Hand-over note, customer visit

The customer is a rental firm that hires out assembly robots by the week. Units are hoisted on and off tables, get knocked, and are run by new people every month. They want a six-axis collaborative robot arm, delivered with a holder for their angle-head nutrunner.

**Work**
- Hold 30 kg, tool included, at 1300 mm from the shoulder axis with the tool face down, for as long as needed. The load stays up if power fails.
- Tighten upright and level bolts to 210 N m, with peaks of 250. Hirers' fixtures offer nothing to brace against.
- Every joint turns at least 300° each way, and reaches 100°/s when lightly loaded.
- It works beside people, so it must sense forces at the tool and show its state to every side.

**Must fit**
- Rental tables: four M10 bolts on a 204 mm square, with 280 mm square free for the footing.
- Hirers' machines: six M10 on a 210 mm circle.
- Tool face to ISO 9409-1-80-6-M8, with an eight-pole M8 socket giving 24 V.
- Nutrunner: 7.5 kg with its socket, Ø64 mm barrel, and a head block of 80 by 56 mm with M5 threads in its sides.
- The existing control cabinet: 48 V, 750 W at most.

**Limits**
- At most 70 kg for the arm alone, without tool and table plate.
- IP65 for the arm. Expect oil mist and hosing down.
- A failed joint is swapped on site, with hand tools, within two hours.

**Business**
- 2,000 a year. This is a premium product: downtime costs the firm more than the purchase, but every piece must earn its place.
- We are a robot builder with a machining shop and bench assembly. Tooling must pay for itself at this volume, and we have nobody to weld structural parts.

# The design

## What 30 kg at 1300 mm asks

The payload alone puts 30 × 9.81 × 1.3 = 383 N m on the shoulder. Estimated link weights bring that to about 601 N m. The same sum gives about 253 N m at the elbow and 53 at wrist 1.

The second load case is the nutrunner. Its 210 N m, 250 at peak, comes back into the arm as a pure couple, because there is nothing to brace against.

## Layout and the choices that fix it

The upper arm is 637 mm between axes and the forearm 503.7. Wrist 1 to wrist 3 adds 159.3, which makes 1300. Shoulder, elbow and wrist 1 are parallel. Three joint sizes cover six axes: large (Ø172) at base and shoulder, medium (Ø142) at the elbow, small (Ø100) at the wrists.

| Question | Chosen | Alternative | Why it loses |
|---|---|---|---|
| Tightening couple | Small wrist drives, wrist squared to the bolt | Medium drives at all three wrists | Bought drive parts weigh 3.8 kg each against 1.1. That is 8 kg more, and the arm passes 71 kg |
| Shoulder gear | 160:1 | 100:1 with the same motor | 6 × 101 × 0.75 = 455 N m, under the 601 needed |
| Links | Cast corners joined by tubes | One casting per link | The upper arm would be 794 mm long with its own die, and one hard knock scraps all of it |
| Link joints | Toothed faces in a V-clamp | Ring of axial screws | The large bodies face each other across 21 mm at most, so no driver reaches the heads |

## Keeping 250 N m out of the wrist gears

A small joint gives 107 N m at peak, so a spindle lying along any wrist axis would overload it. Before tightening, the arm therefore sets axis 6 parallel to axis 4, with the nutrunner lying along axis 5. The spindle is then square to all three wrist axes. The couple passes through the crossed roller bearings and not through the gears. On an upright bolt the base joint takes it, with 720 N m to spend.

The controller releases the nutrunner only where each wrist's share of the couple, with the weight, stays within its rated 64 N m.

## Torque, axis by axis

The flexspline is held and the toothed ring turns, which adds one to the ratio.

| Axis | Needs, N m | Motor through gear, N m | Rated / peak, N m | Brake at the joint, N m |
|---|---|---|---|---|
| Base | 250 (upright bolt) | 6 × 161 × 0.75 = 724 | 720 / 900 | 8 × 161 = 1288 |
| Shoulder | 601 | 724 | 720 / 900 | 1288 |
| Elbow | 253 | 3.6 × 101 × 0.8 = 291 | 281 / 433 | 606 |
| Wrist 1 | 53 | 0.8 × 101 × 0.8 = 65 | 64 / 107 | 162 |
| Wrist 2 | 45 from payload at the face | 65 | 64 / 107 | 162 |
| Wrist 3 | 0 with a centred load | 65 | 64 / 107 | 162 |

At 120°/s the large motors run at 20 × 161 = 3220 rpm, close to their 3300 limit and with the field weakened. Full torque and full speed don't come together: 750 W over 601 N m is 1.25 rad/s, or 71°/s before losses.

The large gear's teeth are cut in the main bearing's inner ring. Only about 9 mm lies between teeth and raceway, too little for two rings and their screws.

## Couplings that a technician can open

Each of the ten seams has radial teeth with 30° flanks, one of them wider for clocking. Two clamp halves with 45° faces pull the teeth together, and two tangential screws (M8, M6 or M4) close them from outside. At 900 N m the large teeth carry 900 / 0.0635 = 14 kN between them. A rubber band covers each clamp and seals the seam.

## Pieces, materials, processes

| Pieces | Material | Process | What it asks of the shape |
|---|---|---|---|
| 7 housings from 6 castings | A356, T6 | Gravity die cast round a sand core, milled | Walls of 8, 6 and 4.5 mm; all seats milled |
| 2 tubes, 4 tube flanges | 6061-T6 | Turned, drilled; teeth milled | Spigot, dowel and twelve screws at each end, no welds |
| Foot, tool flange | 6061-T6 | Turned, milled or drilled | Round bodies worked from both ends |
| 20 clamp halves | 42CrMo4 | Investment cast, drilled | One shape per size, 40,000 a year in all |
| Output flanges, motor shafts | 42CrMo4 | Turned; shaft seats ground | Bearing seats reached from the ends |
| End plates, carriers, slide rings | 6061-T6 | Turned | Plain steps |
| Wear rings | Stainless 304 | Laser cut | Flat, edges broken |
| 5 caps, light ring | PC | Injection moulded | Even walls, draft |
| Wire sleeves | Acetal | Injection moulded | 1° draft |
| Bands; cap gaskets | NBR; silicone | Compression moulded | Closed rings |
| Sensor body | 7075-T6 | Turned, slotted | Three spokes that bend |
| Nutrunner holder, 5 pieces | 6061-T6, nickel plated | Turned or milled | Dowels in a hole and a slot |

Gear sets, bearings, frameless motors, spring brakes, encoders and seals are bought. The nutrunner is the customer's own.

## Heat and wires inside closed joints

In the three arm drives a bare aluminium bridge carries the power stage's heat past the brake into the motor carrier. The wrist drives, at 5.5 A instead of 17 to 23, do without.

The bus runs from board to board through hollow shafts, Ø32 mm in the arm and Ø23 in the wrists. A plastic sleeve keeps the wires off the fast shaft. They lie loose over 230 to 420 mm at each joint and take up its turn as twist, at the base and wrist 3 also by winding a loose coil. Ties beside the plugs keep that twist off the crimps. The nutrunner's own cable is strapped outside.

## Footing and tool end

The foot has six M10 on 210 mm for hirers' machines. A 250 mm square plate, 20 mm thick, adapts it to the tables' 204 mm square. A light ring round the top of the foot shows the state.

The tool flange houses the force sensor and a board that feeds the M8 socket. A saddle grips the nutrunner's barrel, and a fork holds its head block against the reaction.

## Assembly and service

1. Build each drive on the bench as one unit, with gear, motor, brake, encoders and board.
2. Slide it into its housing from the output side and screw it down.
3. Stack the arm upward: thread the wires through, mesh the teeth, close the clamp, stretch the band on, then plug and tie the wires through the open housings. The hand's drive and the tool flange are plugged in before they are closed.
4. Snap on the caps, then bolt on the holder.

For a swap, the caps prise off to reach the plugs. The base and hand housings have no cap. The base's plugs are reached through its side branch with the shoulder off, and the hand's drive is plugged in before it goes home. These are the slowest joints to change.

## Check against the brief

| Target | Verdict |
|---|---|
| 30 kg at 1300 mm, face down, held | Met by calculation: 601 of 720 N m at the shoulder, 253 of 281 at the elbow, 53 of 64 at wrist 1. Heat isn't in these sums, but at 120 °C in a winding the brakes close and go on holding |
| Load stays up without power | Met: brakes hold at least twice the need |
| 210 N m on upright and level bolts | Missed in part: level bolts only where they lie along the arm's plane, and upright ones only where the wrist can be squared. We must ask the customer whether hirers can place the arm to suit; if not, a medium drive at wrist 1 has to be worked out for the level bolts. Its 3.8 − 1.1 = 2.7 kg more of bought parts alone bring the elbow's hold to 253 + 2.7 × 9.81 × 0.504 = 266 of 281 N m, and the elbow, parallel to wrist 1, takes the bolt's couple too, so its rated and peak torque must be checked first |
| 250 N m peaks | Missed for want of margin, and to be tested. Small clamps see an estimated 290 N m of tilt and open at about 305, the thinnest margin in the arm. Their M4 screws must become M5, which by stress area lifts the 305 to 305 × 14.2 / 8.78 = 493; but in the M4's place an M5 head stands 0.7 mm out of the clamp, into its band, and its seat leaves 1 mm of wall toward the vee, so the small clamp halves and their band have to be worked out anew |
| 300° each way | Missed at the elbow, where the wrist meets the upper arm, and at the shoulder on a wide table, since its axis stands 256 mm up and the upper arm is 637 mm long. Base and wrists turn 360° with the tool swung clear, but the nutrunner's cable has no slack for whole turns. With the nutrunner on, the controller stops each joint before that cable pulls taut, at limits to be measured on the first arm. We must ask the customer whether less than 300° will do in these cases, since clearing the table takes a stand and clearing the upper arm a wider, heavier elbow |
| 100°/s | Met: 120 at the slowest joints, lightly loaded |
| Force sensing | Sensor fitted; threshold to be tested |
| State seen from every side | Ring goes all round; brightness to be tested |
| Table, machine and tool interfaces | Met: four M10 on a 204 mm square, footing 250 mm square of the 280 free; six M10 on 210; six M8 on 80 and an eight-pole socket with 24 V; saddle bored Ø64, fork 80 mm wide inside |
| 48 V, 750 W | Met: the controller shares the power between joints |
| 70 kg | Met: 63.5 kg |
| IP65 | To be tested, also in oil mist: oils can crack stressed PC and swell silicone, and caps or gaskets that suffer need another material; the nutrunner is not covered |
| Joint swap in two hours | To be tested |
| Hoisting and knocks | Not shown: the model has no lifting point, so an eye or marked sling places must be worked out, and so must what a knock does to housings and gears |
| Premium cost | Not costed; piece prices, and dies and moulds spread over 2,000 a year, must be worked out before release |

Other weak spots:
- With the tool face tilted, the payload can stand √(159² + 154²) = 222 mm from wrist 1. That is 65 N m before the hand's weight, over the rated 64, so such holds are timed and the brakes close for longer ones.
- The nutrunner and its holder take about 11 of the 30 kg.
- The twisting wires' life and the arm boards' temperature are still to be measured, and stay open until then. Short-lived wires would need longer loose runs, hot boards a thicker heat bridge.
- Turning the tubes makes chips of most of their metal.

The model that follows has neither the M5 clamps nor a lifting point, nor what waits for the customer: the medium drive at wrist 1, the stand and the wider elbow. The clamps, the answers on hoisting and knocks, the costing, the measured limits for the nutrunner's cable and the customer's answers on the bolts and the turning range all hold up its release.

design.py (build123d, millimetres) builds the pieces and their assembly, and ends with product, the parts list, where each made piece names the folder of its shop programs. Its other words: bodies: what moves as one, the first standing still; joins: how the copies of a body hold; joints: a tree, each at 0 in the pose drawn; after: joints that move first; couples: gears, screws, belts and cables; cables: drawn only; order: each copy with the way it comes from, and how far; show: about six seconds of the product at work; stands: false if it is held, hung or bolted down; mounted: what a wall, door or bench holds; yearly: how many are made in a year; spec: the ratings, loads, sizes and flows of such a product; drives: what moves each axis; tools: tool points with their payload; unit: two parts of one bought reducer or screw; harnesses: wires and cables with their ends, holds and runs, cut to length. Part 1 of 4:

FILE: design.py
"""Six-axis collaborative arm, 30 kg at 1300 mm, carrying an angle-head nutrunner."""

import functools
import math
from types import SimpleNamespace

from build123d import *


# ---------------------------------------------------------------- skeleton and pose
SHOULDER_HEIGHT, UPPER_ARM, FOREARM = 236.3, 637, 503.7
WRIST_ASIDE, WRIST_STEP, TOOL_STEP, UPPER_ARM_ASIDE = 201, 159.3, 154.3, 255
FOOT_TURN, SHOULDER_PITCH, ELBOW_PITCH, WRIST_PITCH, WRIST_TURN = 74, 51, -73, 22, 72

# ---------------------------------------------------------------- fits and screws (fits are radial, pins and screws go by diameter)
PRESS, SEAT = 0.007, 0.01  # bearings: tight on the shaft (k5), sliding in the bore (H7), as are the gear's pilots
CAM_PRESS, HUB_PRESS, SEAL_PRESS, SLIP, BOND, MOULDED_PLAY = 0.012, 0.02, 0.04, 0.03, 0.04, 0.15
LOCATING_PIN, LOCATING_PIN_LONG = 3, 12  # ISO 2338
PIN_SLOT = 1  # what a dowel may shift toward the dowel or spigot that it is paired with
LEAD_IN, BREAK = 0.5, 0.3
# thread: pitch, tap drill, clearance hole, ISO 4762 head, counterbore, key
METRIC = {d: SimpleNamespace(d=d, pitch=p, core=c, clear=h, head=k, sink=b, key=s) for d, p, c, h, k, b, s in (
    (2, 0.4, 1.6, 2.4, 3.8, 4.3, 1.5), (2.5, 0.45, 2.05, 2.9, 4.5, 5, 2), (3, 0.5, 2.5, 3.4, 5.5, 6, 2.5), (4, 0.7, 3.3, 4.5, 7, 7.5, 3),
    (5, 0.8, 4.2, 5.5, 8.5, 9, 4), (6, 1, 5, 6.6, 10, 10.5, 5), (8, 1.25, 6.8, 9, 13, 13.5, 6), (10, 1.5, 8.5, 10.5, 16, 17, 8))}
RUN_OUT = 2.5  # pitches of tap drill under a blind thread
# Screws are class 12.9, and all but the earth screw are set with medium threadlocker.

# ---------------------------------------------------------------- couplings: z from the pocketed part's shoulder toward the toothed part
SEAM = 3  # slide ring and wear ring, between a band and the housing that turns against it
FACE_GAP = 0.5
TOOTH_FLANK, POCKET_FLOOR, TIP_CLEAR, KEY_DEEPER, KEY_RELIEF = 30, 1, 0.5, 0.5, 0.25  # one wider tooth clocks each coupling, and stands clear in its pocket
CLAMP_SIDE, CLAMP_SPLIT, CLAMP_CLEAR = 0.5, 1, 0.7  # the vee is greased, and the M8, M6 and M4 clamp screws take 40, 17 and 5 Nm
BAND_SUNK, BAND_PROUD, BAND_EDGE = 1.5, 0.3, 1
BAND_LIP, BAND_SQUEEZE = 0.5, 0.5  # each edge of a band is greased and seals on the face beside it
SLIDE_THICK, SLIDE_WALL, WEAR_THICK, WEAR_WIDE, WEAR_PLAY, WEAR_EDGE = 2, 2.3, 1, 3, 0.25, 0.2  # the wear ring's edges are broken as it is polished
MOUTH_STEP, MOUTH_DEEP, SLIDE_PRESS, SLIDE_NOSE = 1.8, 6, 0.045, 0.1  # the slide ring is pressed into the housing's mouth, and grows with it when warm
MOUTH_CORD, MOUTH_CORD_Z = 1.5, 3.6  # its O-ring lies in a groove, squeezed by a fifth

# ---------------------------------------------------------------- drives: z from the housing's mouth inward
FRONT_BEARING_TOP, TRACK_Z, SPLINE_Z, PILOT_Z, CAM_Z = 5, 4.5, 5.5, 6.5, 7.2
CAM_LIP, CAM_LIP_THICK, CAM_COLLAR, GEAR_PIN_DEEP = 1, 0.8, 2, 3.5
NOSE_BORE, NOSE_CLEAR = 51, 2  # the large toothed ring's nose takes the output screws, and stands clear of the flexspline's mouth
OUTPUT_SEAT, SLEEVE_FLANGE, SLEEVE_PEG_LONG, BEARING_LAND = -5.2, 1.5, 2, 1.5
SLEEVE_ROOT, GATE_FLAT = 0.6, 1  # the sleeve's gate stands on a flat of its rim, clear of the flange's bore
REAR_BEARING_WIDE, SEAL_WIDE, SEAL_HIGH, CARRIER_PILOT = 7, 4, 3.5, 1.5
SNAP_THICK, SNAP_WIDE, SNAP_GAP, SNAP_GROOVE, SNAP_DEEP, SNAP_LAND = 1.5, 2.3, 20, 1.55, 0.6, 1.2  # snap rings SW and SB; the gap in degrees
WAVES, WAVE_ROOM, WAVE_WIDE, WAVE_THICK, WAVE_PRESS = 4, 1.5, 3.2, 0.45, 0.15
END_PLATE_PLAY = 0.15  # its dowels locate the end plate, and the outer ring alone fits the housing
ROTOR_HUB, ROTOR_WEB = 2, 5  # a web carries the yoke with its magnets
READER_Z, READER_GAP, READER_SCREW, READER_SPAN = 2, 0.4, (2, 10), 6
LEAD_ANGLE, BRAKE_LEAD_ANGLE, LEAD_GROOVE = 30, -30, 8
CORD, CORD_GROOVE, CORD_DEPTH = 1, 1.4, 0.8
BOARD, BOARD_SCREW, ENCODER_GAP, SPACER_STUD, PEG = 1.6, 6, 2.2, 4, 3
POST, POST_BARB, POST_NOSE, OVER_TIE = 5, 0.35, 1.2, 3.5  # tie posts snap into the boards; a bundle's middle lies OVER_TIE above a post or a mount
POST_KEY, POST_KEY_Y, POST_FOOT = 2, 3.5, 2  # a second peg keeps each post from turning
PHASE_ANGLES, GAP_PAD, PAD_SQUEEZED, PAD_CIRCLE = (135, 180, 225), (15, 20, 1), 0.8, 35.5  # a pad under each half bridge of an arm drive board
HEAT_BORE, HEAT_EDGE, HEAT_THICK, HEAT_LEG_BORE, HEAT_LEG_EDGE, HEAT_SLOT = 28, -12, 4, 48, -40, 10
HEAT_SCREW, HEAT_SINK, HEAT_CIRCLE, HEAT_ANGLE = (3, 25), 3.4, 51, 162
DRAFT = 1

# Behind the motor, large and medium joints share all but the brake. supplies: the net on the bus's way in and on its way out.
BIG_END = SimpleNamespace(
    name="Arm", cam_seat=24, journal=22.5, rear=("6809", 29, 40), hub=34, rotor_seat=21.5, tail=20, bore=16, sleeve_wall=1.8, carrier=5, notch=10,
    brake_high=19, brake_screw=(3, 20), encoder=26,
    board=55, board_hole=15.5, board_notch=6, spacer=(3, 25), spacer_circle=50.5, phases={"U": (3, 6), "V": (2, 5), "W": (1, 4)},
    bus_at=35, bus_high=24, motor_at=32.7, motor_high=29, pegs=((35, 10.9), (35, -10.9)), supplies=("+48V", "+48V"),
    post_high=30, posts={(toward, side): (x, side * y) for toward, x, y in (("shaft", 0, 25.5), ("branch", 13, 35)) for side in (1, -1)})
SMALL_END = SimpleNamespace(
    name="Wrist", cam_seat=16, journal=15, rear=("6806", 21, 26), hub=23.5, rotor_seat=14, tail=13, bore=11.5, sleeve_wall=1.2, carrier=4, notch=8,
    brake_high=15, brake_screw=(2.5, 16), encoder=19,
    board=37, board_hole=11, board_notch=4, spacer=(2.5, 20), spacer_circle=33.5, phases={"U": (1,), "V": (2,), "W": (3,)},
    bus_at=22.5, bus_high=17, motor_at=20, motor_high=17, pegs=(), supplies=("+48V_IN", "+48V_OUT"),
    post_high=22, posts={("shaft", -1): (0, -14.3), ("branch", 1): (10.5, 22.5)})
# Through its gear, each brake holds about twice what the stretched arm and its payload ask.
ARM_BRAKE = SimpleNamespace(name="Arm", radius=47, torque=8, grams=820)
ELBOW_BRAKE = SimpleNamespace(name="Elbow", radius=42, torque=6, grams=600)
WRIST_BRAKE = SimpleNamespace(name="Wrist", radius=28, torque=1.6, grams=170)
BRAKE_RIM, BRAKE_SINK, BRAKE_COVER, BRAKE_DISC, BRAKE_GAP = 8, 3, 2, 2, 0.15
SPACER_ANGLE, CARRIER_ANGLE, BRAKE_ANGLE = 60, 45, 30

# radius to shelf_high: the housing. band to clamp_seat: the coupling. tube_seat to mount_z: a tube's end. The rest: the drive. All but radius and band
# Medium and small: rated and peak are the gear's limits for average and for repeated torque; the motor reaches both through it at 80% efficiency.
# Large: rated is the motor's torque through the gear at 75% efficiency, and peak is the controller's limit; both lie under the gear's limits.
# The large gear is built to the arm's drawing, with its teeth cut in the main bearing's inner ring.
LARGE = SimpleNamespace(
    name="Large", radius=86, wall=8, end_wall=12, deck=7.5, hook=12, shelf=70, shelf_high=19,
    band=18, stretch=1.2, neck=63, groove=2, flank=4, rim=4, throat=50, teeth=16, tooth_bore=60, clamp_screw=(8, 25), clamp_circle=76, clamp_seat=12,
    tube_seat=81.5, tube_bore=66, tube_web=14, tube_circle=74, tube_screw=(6, 20), mount_z=11,
    gear=45, ratio=160, cup=56.3, mesh=57.9, brim=69.5, cam=40, lobe=0.35, cam_wide=16.5, nose=6, pilot=53.5, race=67, roller=3.5, track=69, ring=81.5,
    screws=16, output_circle=57.5, output_screw=(5, 16), gear_circle=76, gear_screw=(5, 65), unit_screw=(4, 16),
    ring_z=8, lip_z=14, race_z=30.5, rim_z=52, plate_z=56, floor_z=63, can_z=108,
    front=("6814", 45, 140), front_journal=35, front_wide=10, collar=37.5,
    stator=57.5, rotor=43.5, yoke=7, stack=32, turns=4, can=67, can_circle=62, carrier_screw=(4, 12), end=BIG_END, brake=ARM_BRAKE,
    motor="6 Nm rated, 13 Nm peak, 3300 rpm with field weakening", amps=23, motor_wire=("AWG16", 2.05), rated=720, peak=900, speed=120)
MEDIUM = SimpleNamespace(
    name="Medium", radius=71, wall=6, end_wall=10, deck=7, hook=10, shelf=57, shelf_high=16,
    band=16, stretch=1, neck=51, groove=1.5, flank=3.5, rim=3.5, throat=39, teeth=16, tooth_bore=50.5, clamp_screw=(6, 20), clamp_circle=62, clamp_seat=10,
    tube_seat=67, tube_bore=54, tube_web=11, tube_circle=60.5, tube_screw=(5, 16), mount_z=17,
    gear=32, ratio=100, cup=39.8, mesh=41.3, brim=54, cam=29.5, lobe=0.4, cam_wide=12, nose=0, pilot=43, race=54, roller=2.8, track=56, ring=66.5,
    screws=20, output_circle=46.5, output_screw=(4, 35), gear_circle=62, gear_screw=(4, 45), unit_screw=(3, 12),
    ring_z=7, lip_z=16.5, race_z=19.5, rim_z=35, plate_z=38.5, floor_z=44, can_z=86,
    front=("6812", 39, 105), front_journal=30, front_wide=10, collar=31.5,
    stator=47, rotor=34, yoke=6, stack=31, turns=3.5, can=55, can_circle=51, carrier_screw=(3, 12), end=BIG_END, brake=ELBOW_BRAKE,
    motor="3.6 Nm rated, 9 Nm peak", amps=17, motor_wire=("AWG16", 2.05), rated=281, peak=433, speed=150)
SMALL = SimpleNamespace(
    name="Small", radius=50, wall=4.5, end_wall=6.5, deck=7, hook=8, shelf=38.5, shelf_high=13,
    band=14, stretch=0.8, neck=35, groove=1.5, flank=3, rim=3, throat=27, teeth=12, tooth_bore=34.5, clamp_screw=(4, 16), clamp_circle=43.5, clamp_seat=7.5,
    tube_seat=47, tube_bore=37.5, tube_web=8, tube_circle=42, tube_screw=(4, 12), mount_z=15,
    gear=20, ratio=100, cup=24.6, mesh=25.4, brim=36.5, cam=17.8, lobe=0.25, cam_wide=7, nose=0, pilot=27.5, race=36.5, roller=2, track=39, ring=46,
    screws=12, output_circle=31, output_screw=(3, 25), gear_circle=42.5, gear_screw=(3, 30), unit_screw=(2.5, 10),
    ring_z=7, lip_z=12.2, race_z=14, rim_z=24.5, plate_z=27, floor_z=31, can_z=59,
    front=("6807", 23.5, 30), front_journal=17.5, front_wide=7, collar=19,
    stator=30, rotor=21.5, yoke=3.5, stack=18, turns=3, can=37, can_circle=33.5, carrier_screw=(3, 10), end=SMALL_END, brake=WRIST_BRAKE,
    motor="0.8 Nm rated, 2.5 Nm peak", amps=5.5, motor_wire=("AWG18", 1.75), rated=64, peak=107, speed=210)
SIZES = (LARGE, MEDIUM, SMALL)
for s in SIZES:
    s.tip = s.neck + s.flank
    s.root = s.groove / math.sqrt(2)  # the radius that runs from a shoulder into its clamp face
    s.face = s.groove + s.flank + s.rim  # the pocketed face
    s.land = s.face + FACE_GAP  # between the teeth
    s.crest = s.face - s.rim + POCKET_FLOOR + TIP_CLEAR  # tips of the teeth
    s.seam = s.band + SEAM
    s.tube_sink = s.tube_screw[0] + 0.2
    s.tube_thread = s.tube_screw[1] + s.tube_sink - s.tube_web + 1.5
    s.front_z = FRONT_BEARING_TOP - s.front_wide
    s.cam_z = CAM_Z + s.nose
    s.sleeve_z = s.front_z - WAVE_ROOM - SLEEVE_FLANGE
    s.sleeve_peg = s.end.bore + 5
    s.rear_top = s.floor_z - SEAL_WIDE - 2
    s.rear_z = s.rear_top - REAR_BEARING_WIDE
    s.hub_z = s.rear_z - SNAP_GROOVE - SNAP_LAND
    s.pin_z = s.plate_z + GEAR_PIN_DEEP - LOCATING_PIN_LONG
    s.stack_z = s.floor_z + 1.5 + s.turns
    s.brake_z = s.can_z + s.end.carrier
    s.brake_circle = s.brake.radius - BRAKE_RIM / 2
    s.encoder_z = s.brake_z + s.end.brake_high + 0.5
    s.board_z = s.brake_z + s.end.spacer[1]
    s.cord = s.brim + 2
    s.mouth = s.ring + MOUTH_STEP
    s.mouth_root = s.mouth - CORD_DEPTH * MOUTH_CORD
    s.mouth_cord = (math.floor(2 * s.mouth_root) + MOUTH_CORD) / 2
    s.lead_circle = s.stator - 4  # where the motor's leads leave the winding
    s.gear_thread = s.ring_z + s.gear_screw[1] - s.floor_z + 2
    s.can_thread = s.carrier_screw[1] - s.end.carrier + 1.5
    s.clamp_thread = s.clamp_screw[1] - s.clamp_seat + 1.5

# ---------------------------------------------------------------- housings: the barrel points to -z, the branch to +x, from where their axes cross
BASE = SimpleNamespace(size=LARGE, barrel=130, branch=100, capped=False, driven=True)
SHOULDER = SimpleNamespace(size=LARGE, barrel=UPPER_ARM_ASIDE - BASE.branch - LARGE.seam, branch=113, capped=True, driven=True)
ELBOW = SimpleNamespace(size=MEDIUM, barrel=111, branch=95, capped=True, driven=True)
CORNER = SimpleNamespace(size=MEDIUM, barrel=UPPER_ARM_ASIDE - WRIST_ASIDE + WRIST_STEP - ELBOW.barrel - MEDIUM.seam, branch=95, capped=True, driven=False)
WRIST = SimpleNamespace(size=SMALL, barrel=86.3, branch=56, capped=True, driven=True)
HAND = SimpleNamespace(size=SMALL, barrel=WRIST.barrel, branch=WRIST.branch, capped=False, driven=True)
CROOK, BLEND_BACK, BLEND_TOP, FULLNESS = 0.1, 1.25, 1.7, 1.3  # an elbow's blend, in radii
CAP_RIM = ((-1, -0.35), (-0.5, 0.62), (0.4, 0.62), (0.76, 1))  # the curve that a cap sits on, in radii
CAP_TILT, CAP_PROUD, CAP_WALL, CAP_INSET, CAP_LAND = 37, 1.9, 2.5, 1, 6.8
GASKET, GASKET_SQUEEZED, GASKET_RIM, GASKET_WEB = 1.7, 1.2, 0.8, 0.8  # a sealing rim of 20 Shore A on a web, on a milled seat
WINDOW_INSET, WINDOW_DEEP, DECK_STOCK, END_FILLET = 6.2, 7.5, 2.5, 2
HOOKS, HOOK_INSET, HOOK_THICK, HOOK_PLAY, CATCH_PLAY, BARB, BARB_LONG = (-0.5, 0.1, 0.7), 5, 1.3, 0.2, 0.05, 1, 3.5
HOOK_WAY, CATCH_CUTTER, CATCH_DEEP, CATCH_HIGH = 8, 16, 1.5, 6  # each hook passes a milled flat and catches in a milled groove, which runs out under the deck
CATCH_RAMP = 30  # lets go when the cap is prised up
SLANT, SLANT_LOW, SLANT_EDGE, SADDLE_HIGH, SADDLE_WRAP = 21, 0.36, 0.05, 1.06, 88  # a tee's end and blend, in degrees and radii

# ---------------------------------------------------------------- tubes
UPPER_TUBE = SimpleNamespace(wide=LARGE, narrow=MEDIUM, length=UPPER_ARM - SHOULDER.branch - ELBOW.branch - LARGE.band - MEDIUM.band, cuff=18, flare=62, waist=75, wall=7)
FORE_TUBE = SimpleNamespace(wide=MEDIUM, narrow=SMALL, length=FOREARM - CORNER.branch - WRIST.branch - MEDIUM.band - SMALL.band, cuff=20, flare=70, waist=57, wall=4)
# Each end flange lies sunk in its tube, under the clamp: a spigot centres it, a dowel clocks it, and screws hold it (M6, M5 and M4 at 13, 7.5 and 3.8 Nm)
TUBE_SCREWS, TUBE_SPIGOT, TUBE_SKIRT, TUBE_PLAY, TUBE_BOSS, TUBE_RAMP = 12, 8, 5, 0.2, 17, 14
SPIGOT_PLAY = 0.06  # takes up the scatter of the dowel's jig-drilled hole
MOUNT_LONG, MOUNT_WIDE, MOUNT_HIGH = 10, 10, 4  # cable tie mounts

# ---------------------------------------------------------------- foot
FOOT, FOOT_RIM, FOOT_WAIST, FOOT_TOP = 122.5, 23, (103.5, 49), 75
FOOT_SHOULDER = SHOULDER_HEIGHT - BASE.barrel - LARGE.seam
BOLT_CIRCLE, BOLT, BOLT_SEAT, BOLT_SINK = 105, (10, 40), 34, 11  # six M10 on 210
PLINTH, PLINTH_WIDE, PLINTH_CORNER, PLINTH_HOLES = 20, 250, 5, 102
SCALLOP, SCALLOP_CIRCLE = 28, 122
DOWEL, DOWEL_DEEP = 8, 10
HOLLOW, HOLLOW_TOP, HOLLOW_HIGH, FOOT_BORE = 88, 78, 40, 56  # the bus lies in a loose coil in the bore
CABLE_ANGLE, BASE_CABLE, CABLE_NOTCH, GROMMET_LIP, CABLE_SLEEVE = -60, 10.3, 16, 1.5, 28  # the base cable leaves through the rim, and ends in a plug
CHANNEL, CHANNEL_HIGH, CHANNEL_END, CHANNEL_CORNER = 34, 20, 112, 6.5
INLET, INLET_LONG, INLET_PLACE, INLET_HEADING = 14, 64, (90, 212), 153  # M23
LID, LID_THICK, LID_CIRCLE, LID_SCREW, LID_THREAD = 68, 5, 62, (4, 12), 9
LID_HIGH, LID_PANEL, LID_WELL, LID_CORD, LID_CORD_Z = 13, 4, 18, 2, 9
LID_Z = HOLLOW_HIGH - LID_THICK
GLAND_X, GLAND_THREAD, GLAND_PITCH, GLAND_LONG, GLAND_FLATS = -33, 20, 1.5, 9, 24
GLAND_BORE, GLAND_BEND, GLAND_DROP, GLAND_NUT, GLAND_END = 14, 14, 18, 26, 38
LID_TIE_X, EARTH_X, EARTH_SCREW, LUG = -9, 40, (4, 8), 0.8
LIGHT_WALL, LIGHT_STEP, LIGHT_WASHER, LIGHT_CIRCLE, LIGHT_SCREW, LIGHT_THREAD = 2.3, 1.5, 0.5, 75, (2.5, 8), 7
LIGHT_BOARD, LIGHT_HOLE, LIGHT_HOLE_Z, SEALANT = (67.5, 82.5), 6.5, 80.5, 0.5

# ---------------------------------------------------------------- tool flange: z from its coupling's shoulder, x toward the socket
FLANGE_LONG = TOOL_STEP - HAND.barrel - SMALL.seam
TOOL_CIRCLE, TOOL_THREAD, TOOL_RECESS, TOOL_RECESS_DEEP, TOOL_PIN_DEEP = 40, 14, 25, 6, 7  # ISO 9409-1-80-6-M8
SOCKET_BACK, SOCKET_THREAD, SOCKET_PITCH, SOCKET_SPOT, SOCKET_LONG = 15, 8, 0.5, 11, 11
SENSOR, SENSOR_THICK, SENSOR_CIRCLE, SENSOR_SCREW, SENSOR_SCREWS, SENSOR_THREAD = 47.5, 12, 42.7, (4, 16), 9, 10
SLOT_CIRCLE, SLOT_WIDE, SLOT_ARC, SLOT_END = 36.7, 3, 96, 41.5  # three spokes bend between the slots' ends; a tightening's whole 210 Nm takes half their yield strength
SPOKE_CIRCLE, SPOKE_RELIEF, SPOKE_RELIEF_DEEP, SENSOR_PIN_ANGLE = 37, 18, 2, 40  # the tool flange is let clear of each spoke and its gauge
BAY, BAY_DEEP, WELL, WELL_DEEP = 39, 30, 33, 42
TOOL_BOARD, TOOL_SPACER, TOOL_SPACER_CIRCLE = 36, (2.5, 12), 32
TOOL_PLUG, TOOL_POST, TOOL_POST_TURN = (-18, -1), (-17, 11.5), 56  # the bus's upright socket and its tie post stand in the sensor's throat

# ---------------------------------------------------------------- tool: z from the tool face, y along the nutrunner, whose socket points to -x
BOSS, PLATE, PLATE_WIDE, PLATE_TOP, PLATE_FOOT, PLATE_CORNER, SPIGOT = 14, 28, 120, 55, -260, 10, 4
PLATE_SCREW, PLATE_SINK, PIN_LONG = (8, 30), 10, 14
TOOL_PIN_LONG, PLATE_PIN_DEEP = 28, 8  # one dowel clocks flange, adapter and plate
GUN_Z, GUN, GUN_NECK, SPINDLE_Y, GUN_TOP = 66, 32, 26, -274, 400
HEAD, HEAD_FRONT, HEAD_WAIST, HEAD_BOSS, HEAD_BOSS_HIGH = 32, PLATE_WIDE / 2, 28, 20, 4  # the angle head's barrel, along the spindle
HEAD_TAIL, HEAD_BACK = 15, -20  # its rear bearing's case
GUN_HEAD, HEAD_SIDE, HEAD_CORNER, HEAD_Y = 28, 40, 3, (-198, -250)  # the block that lies in the fork
SPINDLE, SPINDLE_DEEP, SPINDLE_COLLAR, SPINDLE_COLLAR_LONG = 14, 32, 18, 10
TIGHTENING, TIGHTENING_PEAK, SPINDLE_SPEED = 210, 250, 1200  # Nm, and degrees a second
GUN_CORE, MOTOR_Y, COLLAR_Y, LAMP_Y, GRIP_Y, PLUG_Y, SHELL_Y, BOOT_Y = 11, 26, 128, 162, 183, 307, 353, 375
FLUTES, FLUTE, FLUTE_DEEP = 16, 4, 0.7
GRIP, RIB_Y, RIBS, RIB_PITCH, RIB_DEEP = 18.5, 227, 13, 5, 0.4
LEVER_Y, LEVER_LONG, LEVER_WIDE, LEVER_PROUD = 211, 26, 14, 4
SQUARE, SQUARE_X, SQUARE_LONG = 19.05, 70, 22  # 3/4 inch square drive, ISO 1174
IMPACT_DRIVE, IMPACT_NOSE, IMPACT_STEP, IMPACT_LONG, IMPACT_FLATS, IMPACT_DEEP = 22, 32, 26, 62, 46, 28  # impact socket, DIN 3129
RETAINER, RETAINER_Z, RETAINER_LONG, RETAINER_RING = 4, 12, 35, 20  # the socket's cross pin and the O-ring over it
SADDLE_Y, SADDLE_LONG, SADDLE_WIDE, SADDLE_GAP, SADDLE_CAP, CAP_LUG, CAP_CROWN = -104, 54, 92, 1, 38, 20, 33
SADDLE_HOLES, FORK_HOLES, FORK_HOLES_Y, HOLE_STEP, CAP_HOLES = 33, 22, -224, 20, (39.5, 16)
SPARE_HOLES, SPARE_X, SPARE, BLOCK_PIN = (-192, -208, -230, -246), 52, 5, 12
FORK_Y, FORK_LONG, FORK_CHEEK, FORK_TOP, FORK_NOTCH, FORK_CORNER = -220, 66, 20, 106, 33, 5
CHEEK_HOLES, CHEEK_THREAD = ((-206, -17), (-206, 17), (-240, -23), (-240, 23)), 12
BLOCK_SCREW, BLOCK_SINK, BLOCK_THREAD, CAP_SCREW, CHEEK_SCREW = (6, 16), 6.5, 11, (6, 30), (5, 25)
CABLE, STRAP_WIDE, STRAP_THICK = 14, 16, 1.5
STRAP_BASE, STRAP_UPPER, STRAP_FORE, STRAP_WRIST = 100, 413, 209, 76  # from each link's first axis

# ---------------------------------------------------------------- nets, pin by pin
LIGHT_NETS = ("+24V", "GND", "BUS_A", "BUS_B")
TOOL_SUPPLY = "+48V_IN"
BRAKE_NETS = ("BRAKE_HIGH", "BRAKE_LOW")
WINDING_NETS = ("WINDING", "GND")
READER_NETS = ("+3V3", "GND", "BISS_CLOCK", "BISS_DATA")
SOCKET_NETS = ("ANALOG1", "ANALOG2", "OUT1", "OUT2", "+24V", "IN1", "IN2", "GND")
GAUGE_ANGLES = (0, 120, 240)


def bus_nets(supply):
    return supply, supply, "BUS_A", "GND", "GND", "BUS_B"


def gauge_nets(k):
    """Two full bridges: the spoke's bending round the axis, and along it."""
    return "+3V0", "GND", f"TURN{k}_P", f"TURN{k}_N", f"LIFT{k}_P", f"LIFT{k}_N"


# ================================================================ sketches and features that pieces share
def polar(r, angle):
    return r * math.cos(math.radians(angle)), r * math.sin(math.radians(angle))


def circle_of(r, count, start=0):
    return [polar(r, start + 360 * k / count) for k in range(count)]


def gear_holes(s):
    """The outer ring's bolt circle. Its first hole passes the encoder's lead and takes no screw."""
    return circle_of(s.gear_circle, s.screws, LEAD_ANGLE)


def unit_holes(s):
    return circle_of(s.gear_circle, 4, LEAD_ANGLE + 540 / s.screws)


def pin_holes(s):
    """Two dowels, not quite opposite, line up outer ring, flexspline and end plate."""
    return [polar(s.gear_circle, LEAD_ANGLE + k * 360 / s.screws) for k in (3.5, s.screws / 2 + 2.5)]


def slot_place(pair):
    """The second of two points, with x along the line from the first."""
    (a, b), (x, y) = pair
    return Pos(x, y) * Rot(0, 0, math.degrees(math.atan2(y - b, x - a)))


def heat_holes():
    return [polar(HEAT_CIRCLE, side * HEAT_ANGLE) for side in (1, -1)]


def output_holes(s):
    return circle_of(s.output_circle, s.screws, 180 / s.screws)


def reader_holes(s):
    return [polar(s.gear_circle, LEAD_ANGLE + k * math.degrees(READER_SPAN / s.gear_circle)) for k in (-1, 1)]


def post_places(e):
    """Where a drive board can take a tie post, with x along the bundle."""
    return {key: Pos(*at) * Rot(0, 0, 90 * (key[0] == "shaft")) for key, at in e.posts.items()}


def block_holes(x, y, rows=(-1, 1)):
    return [(side * x, y + row * HOLE_STEP) for side in (-1, 1) for row in rows]


def cap_holes():
    return [(side * CAP_HOLES[0], SADDLE_Y + row * CAP_HOLES[1]) for side in (-1, 1) for row in (-1, 1)]


def section(*corners):
    """Half section in XZ. A corner is (r, z) or (r, z, chamfer); [r, z] is a point on an arc between its neighbours."""
    points = []
    for before, here, after in zip(corners[-1:] + corners[:-1], corners, corners[1:] + corners[:1]):
        at = Vector(*here[:2])
        if len(here) == 3:
            points += [(at + (Vector(*to[:2]) - at).normalized() * here[2], False) for to in (before, after)]
        else:
            points.append((at, isinstance(here, list)))
    with BuildSketch(Plane.XZ) as sketch:
        with BuildLine():
            for (a, skip), (b, arc), (c, _) in zip(points, points[1:] + points[:1], points[2:] + points[:2]):
                if arc:
                    ThreePointArc(a, b, c)
                elif not skip:
                    Line(a, b)
        make_face()
    return sketch.sketch


def ring(inner, outer, low, high, edge=0):
    corners = (inner, low), (outer, low), (outer, high), (inner, high)
    return section(*[(*c, edge) if edge and c[0] else c for c in corners])


def oval(mean, lobe):
    """The wave generator's four-arc oval, and its corners and centres."""
    c = 2 * lobe / (2 - math.sqrt(2))
    small = mean + lobe - c
    x, y = c + small / math.sqrt(2), small / math.sqrt(2)
    return [((x, y), (c, 0)), ((-x, y), (0, -c)), ((-x, -y), (-c, 0)), ((x, -y), (0, c))]


def oval_sketch(mean, lobe, z):
    arcs = oval(mean, lobe)
    with BuildSketch(Plane.XY.offset(z)) as sketch:
        with BuildLine():
            for (start, _), (end, centre) in zip(arcs[-1:] + arcs[:-1], arcs):
                RadiusArc(start, end, -math.dist(end, centre))
        make_face()
    return sketch.sketch


def tapped(d, depth):
    Hole(d / 2, depth)
    Hole(METRIC[d].core / 2, depth + RUN_OUT * METRIC[d].pitch)


def reamed(d, depth):
    Hole(d / 2, depth)
    Hole(d / 2 - 0.1, depth + 1)


def dowel_slot(pair, d, z):
    """pair: a dowel or spigot that locates, and a dowel that clocks. The second one's hole is drawn out to a slot, so that both always go in."""
    with BuildSketch(Plane.XY.offset(z)) as sketch:
        with Locations(slot_place(pair)):
            SlotCenterToCenter(PIN_SLOT, d + 2 * SEAT)
    return sketch.sketch


def counterbored(d, sink, depth):
    Hole(METRIC[d].sink / 2, sink)
    Hole(METRIC[d].clear / 2, depth)


def vee_point(s, deeper):
    return s.face - s.rim + POCKET_FLOOR - deeper


def vee_half(s, deeper, z):
    return (z - vee_point(s, deeper)) / math.tan(math.radians(TOOTH_FLANK))


def vees(s, key=KEY_DEEPER + KEY_RELIEF):
    """The radial prisms that are pockets in one flange and teeth on the other. key."""
    with BuildPart() as part:
        for k in range(s.teeth):
            with BuildSketch(Plane.YZ.rotated((0, 0, 360 * k / s.teeth)).offset(s.throat - 2)):
                deeper = 0 if k else key
                half = vee_half(s, deeper, s.land)
                Polygon((0, vee_point(s, deeper)), (half, s.land), (-half, s.land), align=None)
            extrude(amount=s.tip - s.throat + 3)
    return part.part


def face_teeth(s):
    with BuildPart() as part:
        revolve(ring(s.tooth_bore, s.tip, s.crest, s.land), Axis.Z)
        add(vees(s, KEY_DEEPER), mode=Mode.INTERSECT)
    return part.part


def root_corners(s):
    """From a shoulder round the neck's root and up the clamp face."""
    x, z = polar(s.root, 135)
    return (s.neck + s.root, 0), [s.neck, s.root], (s.neck + s.root + x, s.root + z), (s.tip, s.groove + s.flank)


def toothed_corners(s, shift, blank):
    """From the land outward. A blank has a whole ring where the teeth will be."""
    front = ((s.tooth_bore, s.land), (s.tooth_bore, s.crest), (s.tip, s.crest)) if blank else ((s.tip, s.land),)
    return [(r, z + shift) for r, z in front]


# ================================================================ housings and caps
def elbow_body(r, barrel, branch):
    """Two equal barrels at a right angle, blended tightly in the crook and broadly over the corner."""
    back = lambda u: (CROOK + BLEND_BACK) / 2 * r + (CROOK - BLEND_BACK) / 2 * u
    top = lambda u: (CROOK + BLEND_TOP) / 2 * r + (CROOK - BLEND_TOP) / 2 * u
    faces = []
    for a, b in ((r, r), (-r, r), (-r, -r), (r, -r)):
        quarter = (a, 0, 1), (a, b, math.sqrt(0.5)), (0, b, 1)
        faces.append(Face.make_bezier_surface([[(u, y, -u - back(u)), (u, y, -u), (u + top(u), y, -u)] for u, y, _ in quarter], [[w, w * FULLNESS, w] for _, _, w in quarter]))
    for length, start, cut in (
            (barrel, Plane((0, 0, -barrel), (1, 0, 0), (0, 0, 1)), Plane((0, 0, -back(0)), z_dir=(1 + (CROOK - BLEND_BACK) / 2, 0, 1))),
            (branch, Plane((branch, 0, 0), (0, 0, -1), (-1, 0, 0)), Plane((top(0), 0, 0), z_dir=(-1, 0, -1 - (CROOK - BLEND_TOP) / 2)))):
        leg = Solid.make_cylinder(r, length + 2 * r, start).split(cut, Keep.BOTTOM)
        faces += [f for f in leg.faces() if f not in leg.faces().filter_by(cut)]
    return Solid(Shell(faces)).fix()


def slant_plane(s):
    return Plane((-s.radius, 0, SLANT_LOW * s.radius), (0, 1, 0), Vector(0, 0, 1).rotate(Axis.Y, -SLANT))


def slanted_barrel(r, barrel, top, edge, bevel=False):
    body = Solid.make_cylinder(r, barrel + 2 * r, Plane((0, 0, -barrel), (-1, 0, 0), (0, 0, 1))).split(top, Keep.BOTTOM)
    rim = body.faces().sort_by(Axis.Z)[-1].edges()
    return body.chamfer(edge, None, rim) if bevel else body.fillet(edge, rim)


def tee_body(s, barrel, branch):
    """A barrel with a slanted end, and a branch of the same diameter lofted out of its side."""
    r, rails, count = s.radius, [], 48
    for k in range(count):
        down, aside = polar(1, 360 * k / count)
        normal = Vector(*polar(1, SADDLE_WRAP * aside))
        start, end = normal * r - Vector(0, 0, SADDLE_HIGH * r * down), Vector(branch, r * aside, -r * down)
        chord = end - start
        handle = 0.38 * chord.length
        rails.append(Edge.make_bezier(start, start + (chord - normal * chord.dot(normal)).normalized() * handle, end - Vector(handle, 0, 0), end))
    saddle = Shell.make_loft([Wire([Edge.make_spline([e @ (k / 6) for e in rails], periodic=True, parameters=list(range(count + 1)))]) for k in range(7)]).face()
    root, mouth = sorted((Wire([e]) for e in saddle.edges() if e.is_closed), key=lambda w: w.bounding_box().min.X)
    *ends, side = slanted_barrel(r, barrel, slant_plane(s), SLANT_EDGE * r, bevel=True).faces().sort_by(SortBy.AREA)
    return Solid(Shell([side.make_holes([root]), saddle, Face(mouth), *ends])).fix()


CAP_PLANE = Plane.XY.rotated((0, -CAP_TILT, 0))
CAP_OUT, FROM_CAP = CAP_PLANE.z_dir, CAP_PLANE.location.inverse()


def rim_curve(r):
    curve = Edge.make_bezier(*[(x * r, -2 * r, z * r) for x, z in CAP_RIM])
    return Edge.make_spline([curve @ 0 - (curve % 0) * 0.3 * r, *[curve @ (k / 8) for k in range(9)], curve @ 1 + (curve % 1) * 0.3 * r])


@functools.cache
def under_cap(r, lift=0):
    """All that lies on the housing's side of a cap's seat."""
    curve = rim_curve(r)
    a, b = curve @ 0, curve @ 1
    corners = [b, (4 * r, a.Y, b.Z), (4 * r, a.Y, -4 * r), (-3 * r, a.Y, -4 * r), (-3 * r, a.Y, a.Z - r), a]
    outline = Wire([curve, *[Edge.make_line(p, q) for p, q in zip(corners, corners[1:])]])
    return Solid.extrude(Face(outline), (0, 4 * r, 0)).translate(CAP_OUT * lift)


@functools.cache
def seat_points(r):
    seat = [f for f in (elbow_body(r, 2 * r, 2 * r) & under_cap(r)).faces() if f.geom_type == GeomType.EXTRUSION][0].outer_wire()
    return [Vector(p.X, p.Y) for p in (CAP_PLANE.to_local_coords(seat @ (k / 40)) for k in range(40))]


@functools.cache
def cap_outline(r, inset):
    """The seat's edge as seen from the cap, drawn in by inset."""
    edge = Edge.make_spline(seat_points(r), periodic=True)
    middle = edge.bounding_box().center()
    points = []
    for k in range(40):
        at, inward = edge @ (k / 40), (edge % (k / 40)).cross(Vector(0, 0, 1))
        points.append(at + inward * inset * math.copysign(1, inward.dot(middle - at)))
    return Edge.make_spline(points, periodic=True)


def cap_prism(r, inset, draft=0):
    if draft:
        return Solid.make_loft([CAP_PLANE * Pos(0, 0, z * r) * Wire([cap_outline(r, inset + (z - 0.3) * r * math.tan(math.radians(draft)))]) for z in (0.1, 1.3)], ruled=True)
    return Solid.extrude(CAP_PLANE * Face(Wire([cap_outline(r, inset)])), CAP_OUT * 1.3 * r)


def branch_plane(h):
    return Plane((h.branch, 0, 0), (0, 0, -1), (1, 0, 0))


def barrel_plane(h):
    return Plane((0, 0, -h.barrel), (1, 0, 0), (0, 0, -1))


def housing_skin(h, stock=0):
    s = h.size
    if h.capped:
        return elbow_body(s.radius, h.barrel + stock, h.branch + stock) & under_cap(s.radius)
    return tee_body(s, h.barrel + stock, h.branch)


def housing_room(h):
    """What the sand core leaves: the hollow behind the gear's shelf, and the groove for the encoder's lead."""
    s = h.size
    inner, end = s.radius - s.wall, h.branch - s.end_wall
    with BuildPart() as room:
        if h.capped:
            add(elbow_body(inner, h.barrel - s.end_wall, h.branch) & under_cap(s.radius, -s.deck - DECK_STOCK))
            split(bisect_by=Plane.YZ.offset(end), keep=Keep.BOTTOM)
            fillet(faces().sort_by(Axis.X)[-1].edges() + faces().sort_by(Axis.Z)[0].edges(), END_FILLET)
        else:
            add(slanted_barrel(inner, h.barrel - s.wall, slant_plane(s).offset(-s.wall), 4))
            with BuildPart(Plane.YZ):
                Cylinder(inner - 3, end, align=(Align.CENTER, Align.CENTER, Align.MIN))
                fillet(edges().sort_by(Axis.X)[-1], 3)
                split(bisect_by=slant_plane(s).offset(-s.wall), keep=Keep.BOTTOM)
        if h.driven:
            top = s.floor_z + s.shelf_high - h.barrel
            outer, slope = (s.radius if end - s.radius > 10 else 2 * s.radius), (inner + 1 - s.shelf) / 2
            with BuildPart(mode=Mode.SUBTRACT):
                revolve(section((s.shelf, -h.barrel), (outer, -h.barrel), (outer, top + slope), (inner + 1, top + slope), (s.shelf, top)), Axis.Z)
                with Locations(Rot(0, 0, LEAD_ANGLE)):
                    Box(inner - 0.6, LEAD_GROOVE, 2 * h.barrel, align=(Align.MIN, Align.CENTER, Align.CENTER), mode=Mode.SUBTRACT)
    return room.part


def housing_window(s):
    return cap_prism(s.radius, WINDOW_INSET) - under_cap(s.radius, -s.deck - WINDOW_DEEP)


@functools.cache
def seat_profile(r):
    return [CAP_PLANE.to_local_coords(p) for p in rim_curve(r).positions([k / 800 for k in range(801)])]


def seat_height(r, x):
    return min(seat_profile(r), key=lambda p: abs(p.X - x)).Z


def hook_planes(s):
    """In the cap's frame, at the middle of each catch's edge: x along it, y into the housing's wall."""
    edge, planes = cap_outline(s.radius, HOOK_INSET).positions([k / 800 for k in range(800)]), []
    for at in HOOKS:
        for side in (1, -1):
            half = [p for p in edge if side * p.Y > 0]
            a, b = [min(half, key=lambda p: abs(p.X - at * s.radius - end * side * s.hook / 2)) for end in (-1, 1)]
            planes.append(Plane((a + b) / 2 + Vector(0, 0, seat_height(s.radius, at * s.radius) - s.deck), b - a, (0, 0, 1)))
    return planes


def hook_pocket(s):
    with BuildPart() as part:
        for cutter, deep, high in ((CATCH_CUTTER, CATCH_DEEP, -CATCH_HIGH), (HOOK_WAY, 0, 2 * s.deck)):
            with BuildSketch():
                with Locations((0, deep - cutter / 2)):
                    SlotCenterToCenter(s.hook + 1, cutter)
            extrude(amount=high)
    return part.part


def housing(h):
    s = h.size
    with BuildPart() as part:
        add(housing_skin(h))
        add(housing_room(h), mode=Mode.SUBTRACT)
        if h.capped:
            add(housing_window(s), mode=Mode.SUBTRACT)
            add([CAP_PLANE.location * plane.location * hook_pocket(s) for plane in hook_planes(s)], mode=Mode.SUBTRACT)
        for plane in [branch_plane(h)] + ([] if h.driven else [barrel_plane(h)]):
            axis = Axis(plane.origin, plane.z_dir)
            revolve(plane.location * section((s.throat, 0), *root_corners(s), (s.tip, s.face), (s.throat, s.face)), axis)
            revolve(plane.location * ring(0, s.throat, -s.radius / 2, 0), axis, mode=Mode.SUBTRACT)
            add(plane.location * vees(s), mode=Mode.SUBTRACT)
        if h.driven:
            floor = s.floor_z - h.barrel
            revolve(Pos(0, 0, -h.barrel) * section((0, 0), (s.mouth + LEAD_IN, 0), (s.mouth, LEAD_IN), (s.mouth, MOUTH_DEEP), (s.ring, MOUTH_DEEP, BREAK), (s.ring, s.floor_z), (0, s.floor_z)),
                    Axis.Z, mode=Mode.SUBTRACT)
            with Locations(*[Location((x, y, floor), (180, 0, 0)) for x, y in gear_holes(s)[1:]]):
                tapped(s.gear_screw[0], s.gear_thread)
    return part.part


def across_hook(plane, x, y, z):
    """A hook's ends lie along the cap's y, which is the way its slide draws."""
    return plane.from_local_coords((x, 0, z)) + Vector(0, y / plane.y_dir.Y, 0)

def cap_hooks(s):
    hooks, ramp = [], math.tan(math.radians(CATCH_RAMP))
    y, catch = -HOOK_PLAY, HOOK_PLAY * ramp - CATCH_PLAY
    for plane in hook_planes(s):
        outlines = []
        for x, lean in ((-s.hook / 2, -0.02), (s.hook / 2, 0.02)):
            root = seat_height(s.radius, across_hook(plane, x, y, 0).X) + GASKET_SQUEEZED + 0.8 - plane.origin.Z
            corners = (y, root), (y, catch), (y + BARB, catch - BARB * ramp), (y + BARB, catch - 1), (y - 0.4, catch - BARB_LONG), (y - HOOK_THICK + 0.2, catch - BARB_LONG), (y - HOOK_THICK, root)
            outlines.append(Wire.make_polygon([across_hook(plane, x + lean * (z - v), v, z) for v, z in corners]))
        hooks.append(Solid.make_loft(outlines, ruled=True))
    return hooks


def cap_dome(s, wall, inset, draft=0):
    r = s.radius
    return FROM_CAP * (elbow_body(r - wall, 2 * r, 2 * r).translate(CAP_OUT * CAP_PROUD) & cap_prism(r, inset, draft))


def cap(s):
    with BuildPart() as part:
        add(cap_dome(s, 0, CAP_INSET))
        add(FROM_CAP * under_cap(s.radius, GASKET_SQUEEZED), mode=Mode.SUBTRACT)
        add(cap_dome(s, CAP_WALL, CAP_LAND, DRAFT), mode=Mode.SUBTRACT)
        add(cap_hooks(s))
    return part.part


def over_seat(s, inset, lift):
    """The seat's outline, drawn in by inset, from lift above the seat upward."""
    with BuildPart() as part:
        with BuildSketch():
            make_face([Edge.make_spline(cap_outline(s.radius, inset).positions([(quarter + k / 20) / 4 for k in range(21)])) for quarter in range(4)])
        extrude(amount=s.radius)
        add(FROM_CAP * under_cap(s.radius, lift), mode=Mode.SUBTRACT)
    return part.part


def cap_gasket(s):
    with BuildPart() as part:
        add(over_seat(s, CAP_INSET, 0))
        add(FROM_CAP * under_cap(s.radius, GASKET), mode=Mode.INTERSECT)
        add(over_seat(s, CAP_INSET + GASKET_RIM, GASKET_WEB), mode=Mode.SUBTRACT)
        add(over_seat(s, HOOK_INSET + HOOK_PLAY / 2, -1), mode=Mode.SUBTRACT)
    return part.part


# ================================================================ couplings
def clamp_section(s):
    bore, root, outer = s.neck + CLAMP_CLEAR, s.tip + CLAMP_CLEAR, s.radius - BAND_SUNK
    low, high = s.groove + CLAMP_CLEAR, s.band - s.groove - CLAMP_CLEAR
    return section((bore, CLAMP_SIDE), (outer, CLAMP_SIDE, BREAK), (outer, s.band - CLAMP_SIDE, BREAK), (bore, s.band - CLAMP_SIDE),
                   (bore, high), (root, high - s.flank), (root, low + s.flank), (bore, low))


def clamp_half(s, drilled=True):
    d = s.clamp_screw[0]
    with BuildPart() as part:
        revolve(clamp_section(s), Axis.Z)
        split(bisect_by=Plane.XZ.offset(-CLAMP_SPLIT / 2), keep=Keep.BOTTOM)
        with BuildSketch(Plane.XZ.offset(-s.clamp_seat)):
            SlotCenterPoint((s.radius, s.band / 2), (s.clamp_circle, s.band / 2), METRIC[d].sink)
        extrude(amount=-s.radius, mode=Mode.SUBTRACT)
        if drilled:
            with Locations(Location((s.clamp_circle, CLAMP_SPLIT / 2, s.band / 2), (90, 0, 0))):
                Hole(METRIC[d].clear / 2, s.clamp_seat)
            with Locations(Location((-s.clamp_circle, CLAMP_SPLIT / 2, s.band / 2), (90, 0, 0))):
                tapped(d, s.clamp_thread)
    return part.part


def band(s):
    inner, outer, low, high = s.radius - BAND_SUNK - s.stretch, s.radius + BAND_PROUD, -BAND_SQUEEZE, s.band + BAND_SQUEEZE
    with BuildPart() as part:
        revolve(section((inner, low), (inner + BAND_LIP, low), (outer, BAND_EDGE), (outer, s.band - BAND_EDGE), (inner + BAND_LIP, high), (inner, high)), Axis.Z)
    return part.part


def mouth_groove():
    """Lower and upper flank."""
    return [MOUTH_CORD_Z + side * CORD_GROOVE * MOUTH_CORD / 2 for side in (-1, 1)]


def slide_ring_section(s):
    bore, spigot, nose, seat, (low, high) = s.mouth - SLIDE_WALL, s.mouth + SLIDE_PRESS, s.mouth - SLIDE_NOSE, s.radius - WEAR_WIDE - WEAR_PLAY, mouth_groove()
    return section((bore, 0.1 - SEAM), (seat, 0.1 - SEAM), (seat, -SLIDE_THICK), (s.radius, -SLIDE_THICK), (s.radius, 0), (spigot, 0), (spigot, low, BREAK), (s.mouth_root, low), (s.mouth_root, high),
                   (nose, high), (nose, MOUTH_DEEP - 0.2, BREAK), (bore, MOUTH_DEEP - 0.2))


def slide_ring(s):
    with BuildPart() as part:
        revolve(slide_ring_section(s), Axis.Z)
    return part.part


def wear_ring(s):
    with BuildPart() as part:
        with BuildSketch():
            Circle(s.radius)
            Circle(s.radius - WEAR_WIDE, mode=Mode.SUBTRACT)
        extrude(amount=WEAR_THICK)
        chamfer(edges().filter_by(GeomType.CIRCLE), WEAR_EDGE)
    return part.part


# ================================================================ tubes
def tube_radius(t, z):
    return t.waist + (t.narrow.radius - t.waist) * (z - t.flare) / (t.length - t.flare)


def tube_holes(s):
    return circle_of(s.tube_circle, TUBE_SCREWS, 180 / TUBE_SCREWS)


def tube_ends(t):
    """Each end's size, and the floor of its recess, facing outward. Both dowels lie on +x."""
    return (t.wide, Plane((0, 0, t.wide.tube_web), (1, 0, 0), (0, 0, -1))), (t.narrow, Plane.XY.offset(t.length - t.narrow.tube_web))


def tube_section(t):
    wide, narrow = t.wide, t.narrow
    flare = Edge.make_tangent_arc((t.waist, t.flare), (t.waist - narrow.radius, t.flare - t.length), (wide.radius, t.cuff)) @ 0.5
    floor = t.length - narrow.tube_web
    ramp = floor - TUBE_BOSS - TUBE_RAMP
    return section((wide.tube_seat, wide.tube_web), (wide.tube_seat, 0, BREAK), (wide.radius, 0, BREAK), (wide.radius, t.cuff), [flare.X, flare.Y], (t.waist, t.flare), (narrow.radius, t.length, BREAK),
                   (narrow.tube_seat, t.length, BREAK), (narrow.tube_seat, floor), (narrow.tube_bore, floor, LEAD_IN), (narrow.tube_bore, floor - TUBE_BOSS), (tube_radius(t, ramp) - t.wall, ramp),
                   (min(t.waist - t.wall, wide.tube_bore), t.flare - 20), (wide.tube_bore, wide.tube_web + TUBE_BOSS), (wide.tube_bore, wide.tube_web, LEAD_IN))


def tube(t):
    with BuildPart() as part:
        revolve(tube_section(t), Axis.Z)
        for s, floor in tube_ends(t):
            with Locations(floor.location):
                with Locations(*tube_holes(s)):
                    tapped(s.tube_screw[0], s.tube_thread)
                with Locations((s.tube_circle, 0)):
                    Hole(LOCATING_PIN / 2, LOCATING_PIN_LONG / 2 + 1)
    return part.part


def tube_flange_section(s, blank=False):
    rim, spigot, back = s.tube_seat - TUBE_PLAY, s.tube_bore - SPIGOT_PLAY, s.band + s.tube_web
    flank, start, root, shoulder = [(r, s.band - z) for r, z in root_corners(s)[::-1]]
    return section((s.throat, s.land, LEAD_IN), *toothed_corners(s, 0, blank), flank, start, list(root), shoulder, (rim, s.band, BREAK), (rim, back, LEAD_IN), (spigot, back), (spigot, back + TUBE_SPIGOT, 1),
                   (spigot - TUBE_SKIRT, back + TUBE_SPIGOT), (spigot - TUBE_SKIRT, back, 2), (s.throat, back, LEAD_IN))


def tube_flange(s):
    with BuildPart() as part:
        revolve(tube_flange_section(s), Axis.Z)
        add(face_teeth(s))
        with Locations(Location((0, 0, s.band), (180, 0, 0))):
            with Locations(*tube_holes(s)):
                counterbored(s.tube_screw[0], s.tube_sink, s.tube_web)
            with Locations((s.tube_circle, 0)):
                Hole(LOCATING_PIN / 2, s.tube_web)
    return part.part


# ================================================================ drives: made pieces
def output_flange_section(s, blank=False):
    seat, mouth = s.front[1] + SEAT, s.end.bore
    return section((mouth, s.land - s.seam, 1), *toothed_corners(s, -s.seam, blank), (s.tip, -SEAM - s.groove - s.flank), (s.neck, -SEAM - s.groove), (s.neck, TRACK_Z, BREAK),
                   (s.pilot - SEAT, TRACK_Z), (s.pilot - SEAT, PILOT_Z, BREAK), (seat, PILOT_Z, LEAD_IN), (seat, s.sleeve_z), (mouth, s.sleeve_z, LEAD_IN))


def output_flange(s):
    with BuildPart() as part:
        revolve(output_flange_section(s), Axis.Z)
        with Locations((0, 0, -s.seam)):
            add(face_teeth(s))
        with Locations(*[Location((x, y, s.land - s.seam), (180, 0, 0)) for x, y in output_holes(s)]):
            counterbored(s.output_screw[0], OUTPUT_SEAT - s.land + s.seam, s.seam)
        with Locations((s.sleeve_peg, 0)):
            Hole(PEG / 2)
    return part.part


def motor_shaft_section(s, stock=0):
    e, top, cam_top, waist, seat = s.end, s.board_z - ENCODER_GAP, s.cam_z + s.cam_wide, s.end.cam_seat - 0.1, s.end.rotor_seat - BOND
    front, cam, rear, tail = [r + stock for r in (s.front_journal + PRESS, e.cam_seat + CAM_PRESS, e.journal + PRESS, e.tail + HUB_PRESS)]
    collar = [(s.cam + CAM_COLLAR, z) for z in (FRONT_BEARING_TOP + s.nose, s.cam_z)] if s.nose else [(s.collar, s.cam_z)]
    return section((s.front_journal - 4, s.front_z, LEAD_IN), (front, s.front_z, LEAD_IN + stock), (front, FRONT_BEARING_TOP), (s.collar, FRONT_BEARING_TOP), *collar,
                   (cam, s.cam_z), (cam, cam_top), (waist, cam_top + LEAD_IN), (waist, s.rear_z), (rear, s.rear_z), (rear, s.stack_z, LEAD_IN + stock), (seat, s.stack_z),
                   (seat, s.brake_z, BREAK), (tail, s.brake_z), (tail, top, LEAD_IN + stock), (e.bore, top, BREAK), (e.bore, FRONT_BEARING_TOP), (s.front_journal - 4, 1))


def motor_shaft(s):
    with BuildPart() as part:
        revolve(motor_shaft_section(s), Axis.Z)
        revolve(ring(s.end.journal - SNAP_DEEP, s.end.cam_seat, s.rear_top, s.rear_top + SNAP_GROOVE), Axis.Z, mode=Mode.SUBTRACT)
    return part.part


def end_plate_section(s):
    e, seal_z = s.end, s.floor_z - SEAL_WIDE
    seal, lip, seat, land = e.journal + SEAL_HIGH, e.journal + SEAL_HIGH - 1, e.rear[1] + SEAT, e.rear[1] - BEARING_LAND
    return section((seat, s.hub_z, BREAK), (e.hub, s.hub_z, LEAD_IN), (e.hub, s.plate_z), (s.ring - END_PLATE_PLAY, s.plate_z, BREAK), (s.ring - END_PLATE_PLAY, s.floor_z, LEAD_IN),
                   (s.can, s.floor_z), (s.can, s.can_z, LEAD_IN), (s.stator, s.can_z, LEAD_IN), (s.stator, s.stack_z), (s.stator - 1, s.stack_z), (s.stator - 1, s.floor_z),
                   (seal, s.floor_z, LEAD_IN), (seal, seal_z), (lip, seal_z), (lip, seal_z - 1), (land, seal_z - 1), (land, s.rear_top), (seat, s.rear_top))


def end_plate(s):
    """Closes the gear, and carries the shaft seal, the stator and the rear bearing, which takes the wave generator's thrust both ways."""
    with BuildPart() as part:
        revolve(end_plate_section(s), Axis.Z)
        revolve(ring(s.end.journal, s.end.rear[1] + SNAP_DEEP, s.rear_z - SNAP_GROOVE, s.rear_z), Axis.Z, mode=Mode.SUBTRACT)
        with Locations(pin_holes(s)[0]):
            Hole(LOCATING_PIN / 2)
        extrude(dowel_slot(pin_holes(s), LOCATING_PIN, s.plate_z), s.floor_z - s.plate_z, mode=Mode.SUBTRACT)
        with Locations(*[(x, y, s.floor_z) for x, y in gear_holes(s)]):
            Hole(METRIC[s.gear_screw[0]].clear / 2, s.floor_z - s.plate_z)
        with Locations(*[(x, y, s.floor_z) for x, y in unit_holes(s)]):
            counterbored(s.unit_screw[0], s.unit_screw[0] + 0.2, s.floor_z - s.plate_z)
        with Locations((0, 0, s.can_z)), PolarLocations(s.can_circle, 4, CARRIER_ANGLE):
            tapped(s.carrier_screw[0], s.can_thread)
    return part.part


def carrier_section(s):
    bore, pilot, low = s.end.rotor_seat + 3, s.stator - SLIP, s.can_z - CARRIER_PILOT
    return section((bore, s.can_z), (pilot - 2, s.can_z), (pilot - 2, low), (pilot, low, BREAK), (pilot, s.can_z), (s.can, s.can_z), (s.can, s.brake_z, BREAK), (bore, s.brake_z, BREAK))


def carrier_threads(s):
    """For the spacers, the brake and the heat bridge, which have one size of thread."""
    return circle_of(s.end.spacer_circle, 3, SPACER_ANGLE) + circle_of(s.brake_circle, 3, BRAKE_ANGLE) + (heat_holes() if s.end is BIG_END else [])


def carrier(s):
    e = s.end
    with BuildPart() as part:
        revolve(carrier_section(s), Axis.Z)
        with Locations((0, 0, s.brake_z)):
            with PolarLocations(s.can_circle, 4, CARRIER_ANGLE):
                Hole(METRIC[s.carrier_screw[0]].clear / 2)
            with Locations(*carrier_threads(s)):
                Hole(e.spacer[0] / 2)
        with BuildSketch(Plane.XY.offset(s.brake_z)):
            SlotCenterPoint((s.can, 0), (s.lead_circle + 1, 0), e.notch)
        extrude(amount=-e.carrier - CARRIER_PILOT, mode=Mode.SUBTRACT)
    return part.part


def make_heat_bridge():
    """Leads the power stage's heat from the gap pads, past the brake, into the carrier and so into the housing."""
    e = BIG_END
    top = e.spacer[1] - PAD_SQUEEZED
    with BuildPart() as part:
        for bore, edge, high in ((HEAT_BORE, HEAT_EDGE, HEAT_THICK), (HEAT_LEG_BORE, HEAT_LEG_EDGE, top)):
            with BuildSketch(Plane.XY.offset(top)):
                Circle(e.board)
                Circle(bore, mode=Mode.SUBTRACT)
                split(bisect_by=Plane.YZ.offset(edge), keep=Keep.BOTTOM)
            extrude(amount=-high)
        with BuildSketch():
            SlotCenterPoint((-e.board, 0), (-e.spacer_circle, 0), HEAT_SLOT)
        extrude(amount=top, mode=Mode.SUBTRACT)
        with Locations(*[(x, y, top) for x, y in heat_holes()]):
            counterbored(HEAT_SCREW[0], HEAT_SINK, top)
    return part.part


def wire_sleeve(s):
    """Keeps the wires off the motor shaft and the output flange's edge. The wave spring holds its rim down in that flange, and a peg turns it along."""
    low, top, outer, rim = s.sleeve_z, s.board_z + BOARD + 1, s.end.bore - 0.6, s.front[1] - MOULDED_PLAY
    taper, inner = (top - low) * math.tan(math.radians(DRAFT)), outer - s.end.sleeve_wall
    with BuildPart() as part:
        revolve(section((inner + 0.1, s.land - s.seam, 0.8), (outer + 0.2, s.land - s.seam), (outer + 0.4, low), (rim, low, LEAD_IN), (rim, low + SLEEVE_FLANGE),
                        (outer, low + SLEEVE_FLANGE, LEAD_IN), (outer - taper, top), (inner - taper, top, LEAD_IN)), Axis.Z)
        fillet(edges().filter_by(GeomType.CIRCLE).filter_by_position(Axis.Z, low - 0.1, low + 0.1).sort_by(SortBy.RADIUS)[0], SLEEVE_ROOT)
        split(bisect_by=Plane.YZ.offset(rim - GATE_FLAT), keep=Keep.BOTTOM)
        with Locations((s.sleeve_peg, 0, low)):
            Cone(PEG / 2 - 2 * MOULDED_PLAY, PEG / 2 - MOULDED_PLAY, SLEEVE_PEG_LONG, align=(Align.CENTER, Align.CENTER, Align.MAX))
    return part.part


def drive_board(e):
    with BuildPart() as part:
        with BuildSketch():
            Circle(e.board)
            Circle(e.board_hole, mode=Mode.SUBTRACT)
            with Locations(*[polar(e.board, a) for a in (0, LEAD_ANGLE, BRAKE_LEAD_ANGLE)]):
                Circle(e.board_notch, mode=Mode.SUBTRACT)
            with PolarLocations(e.spacer_circle, 3, SPACER_ANGLE):
                Circle(e.spacer[0] / 2 + 0.1, mode=Mode.SUBTRACT)
            with Locations(*e.pegs, *e.posts.values()):
                Circle(PEG / 2, mode=Mode.SUBTRACT)
            with Locations(*post_places(e).values()), Locations((0, POST_KEY_Y)):
                Circle(POST_KEY / 2, mode=Mode.SUBTRACT)
        extrude(amount=BOARD)
    return part.part


# ================================================================ drives: bought pieces
def plain_ring(inner, outer, low, high, edge=0):
    with BuildPart() as part:
        revolve(ring(inner, outer, low, high, edge), Axis.Z)
    return part.part


def roller_z(s):
    return (s.race_z + s.rim_z - 1.5) / 2


def cord_groove(s, z):
    return ring(s.cord - CORD_GROOVE / 2, s.cord + CORD_GROOVE / 2, z - CORD_DEPTH, z)
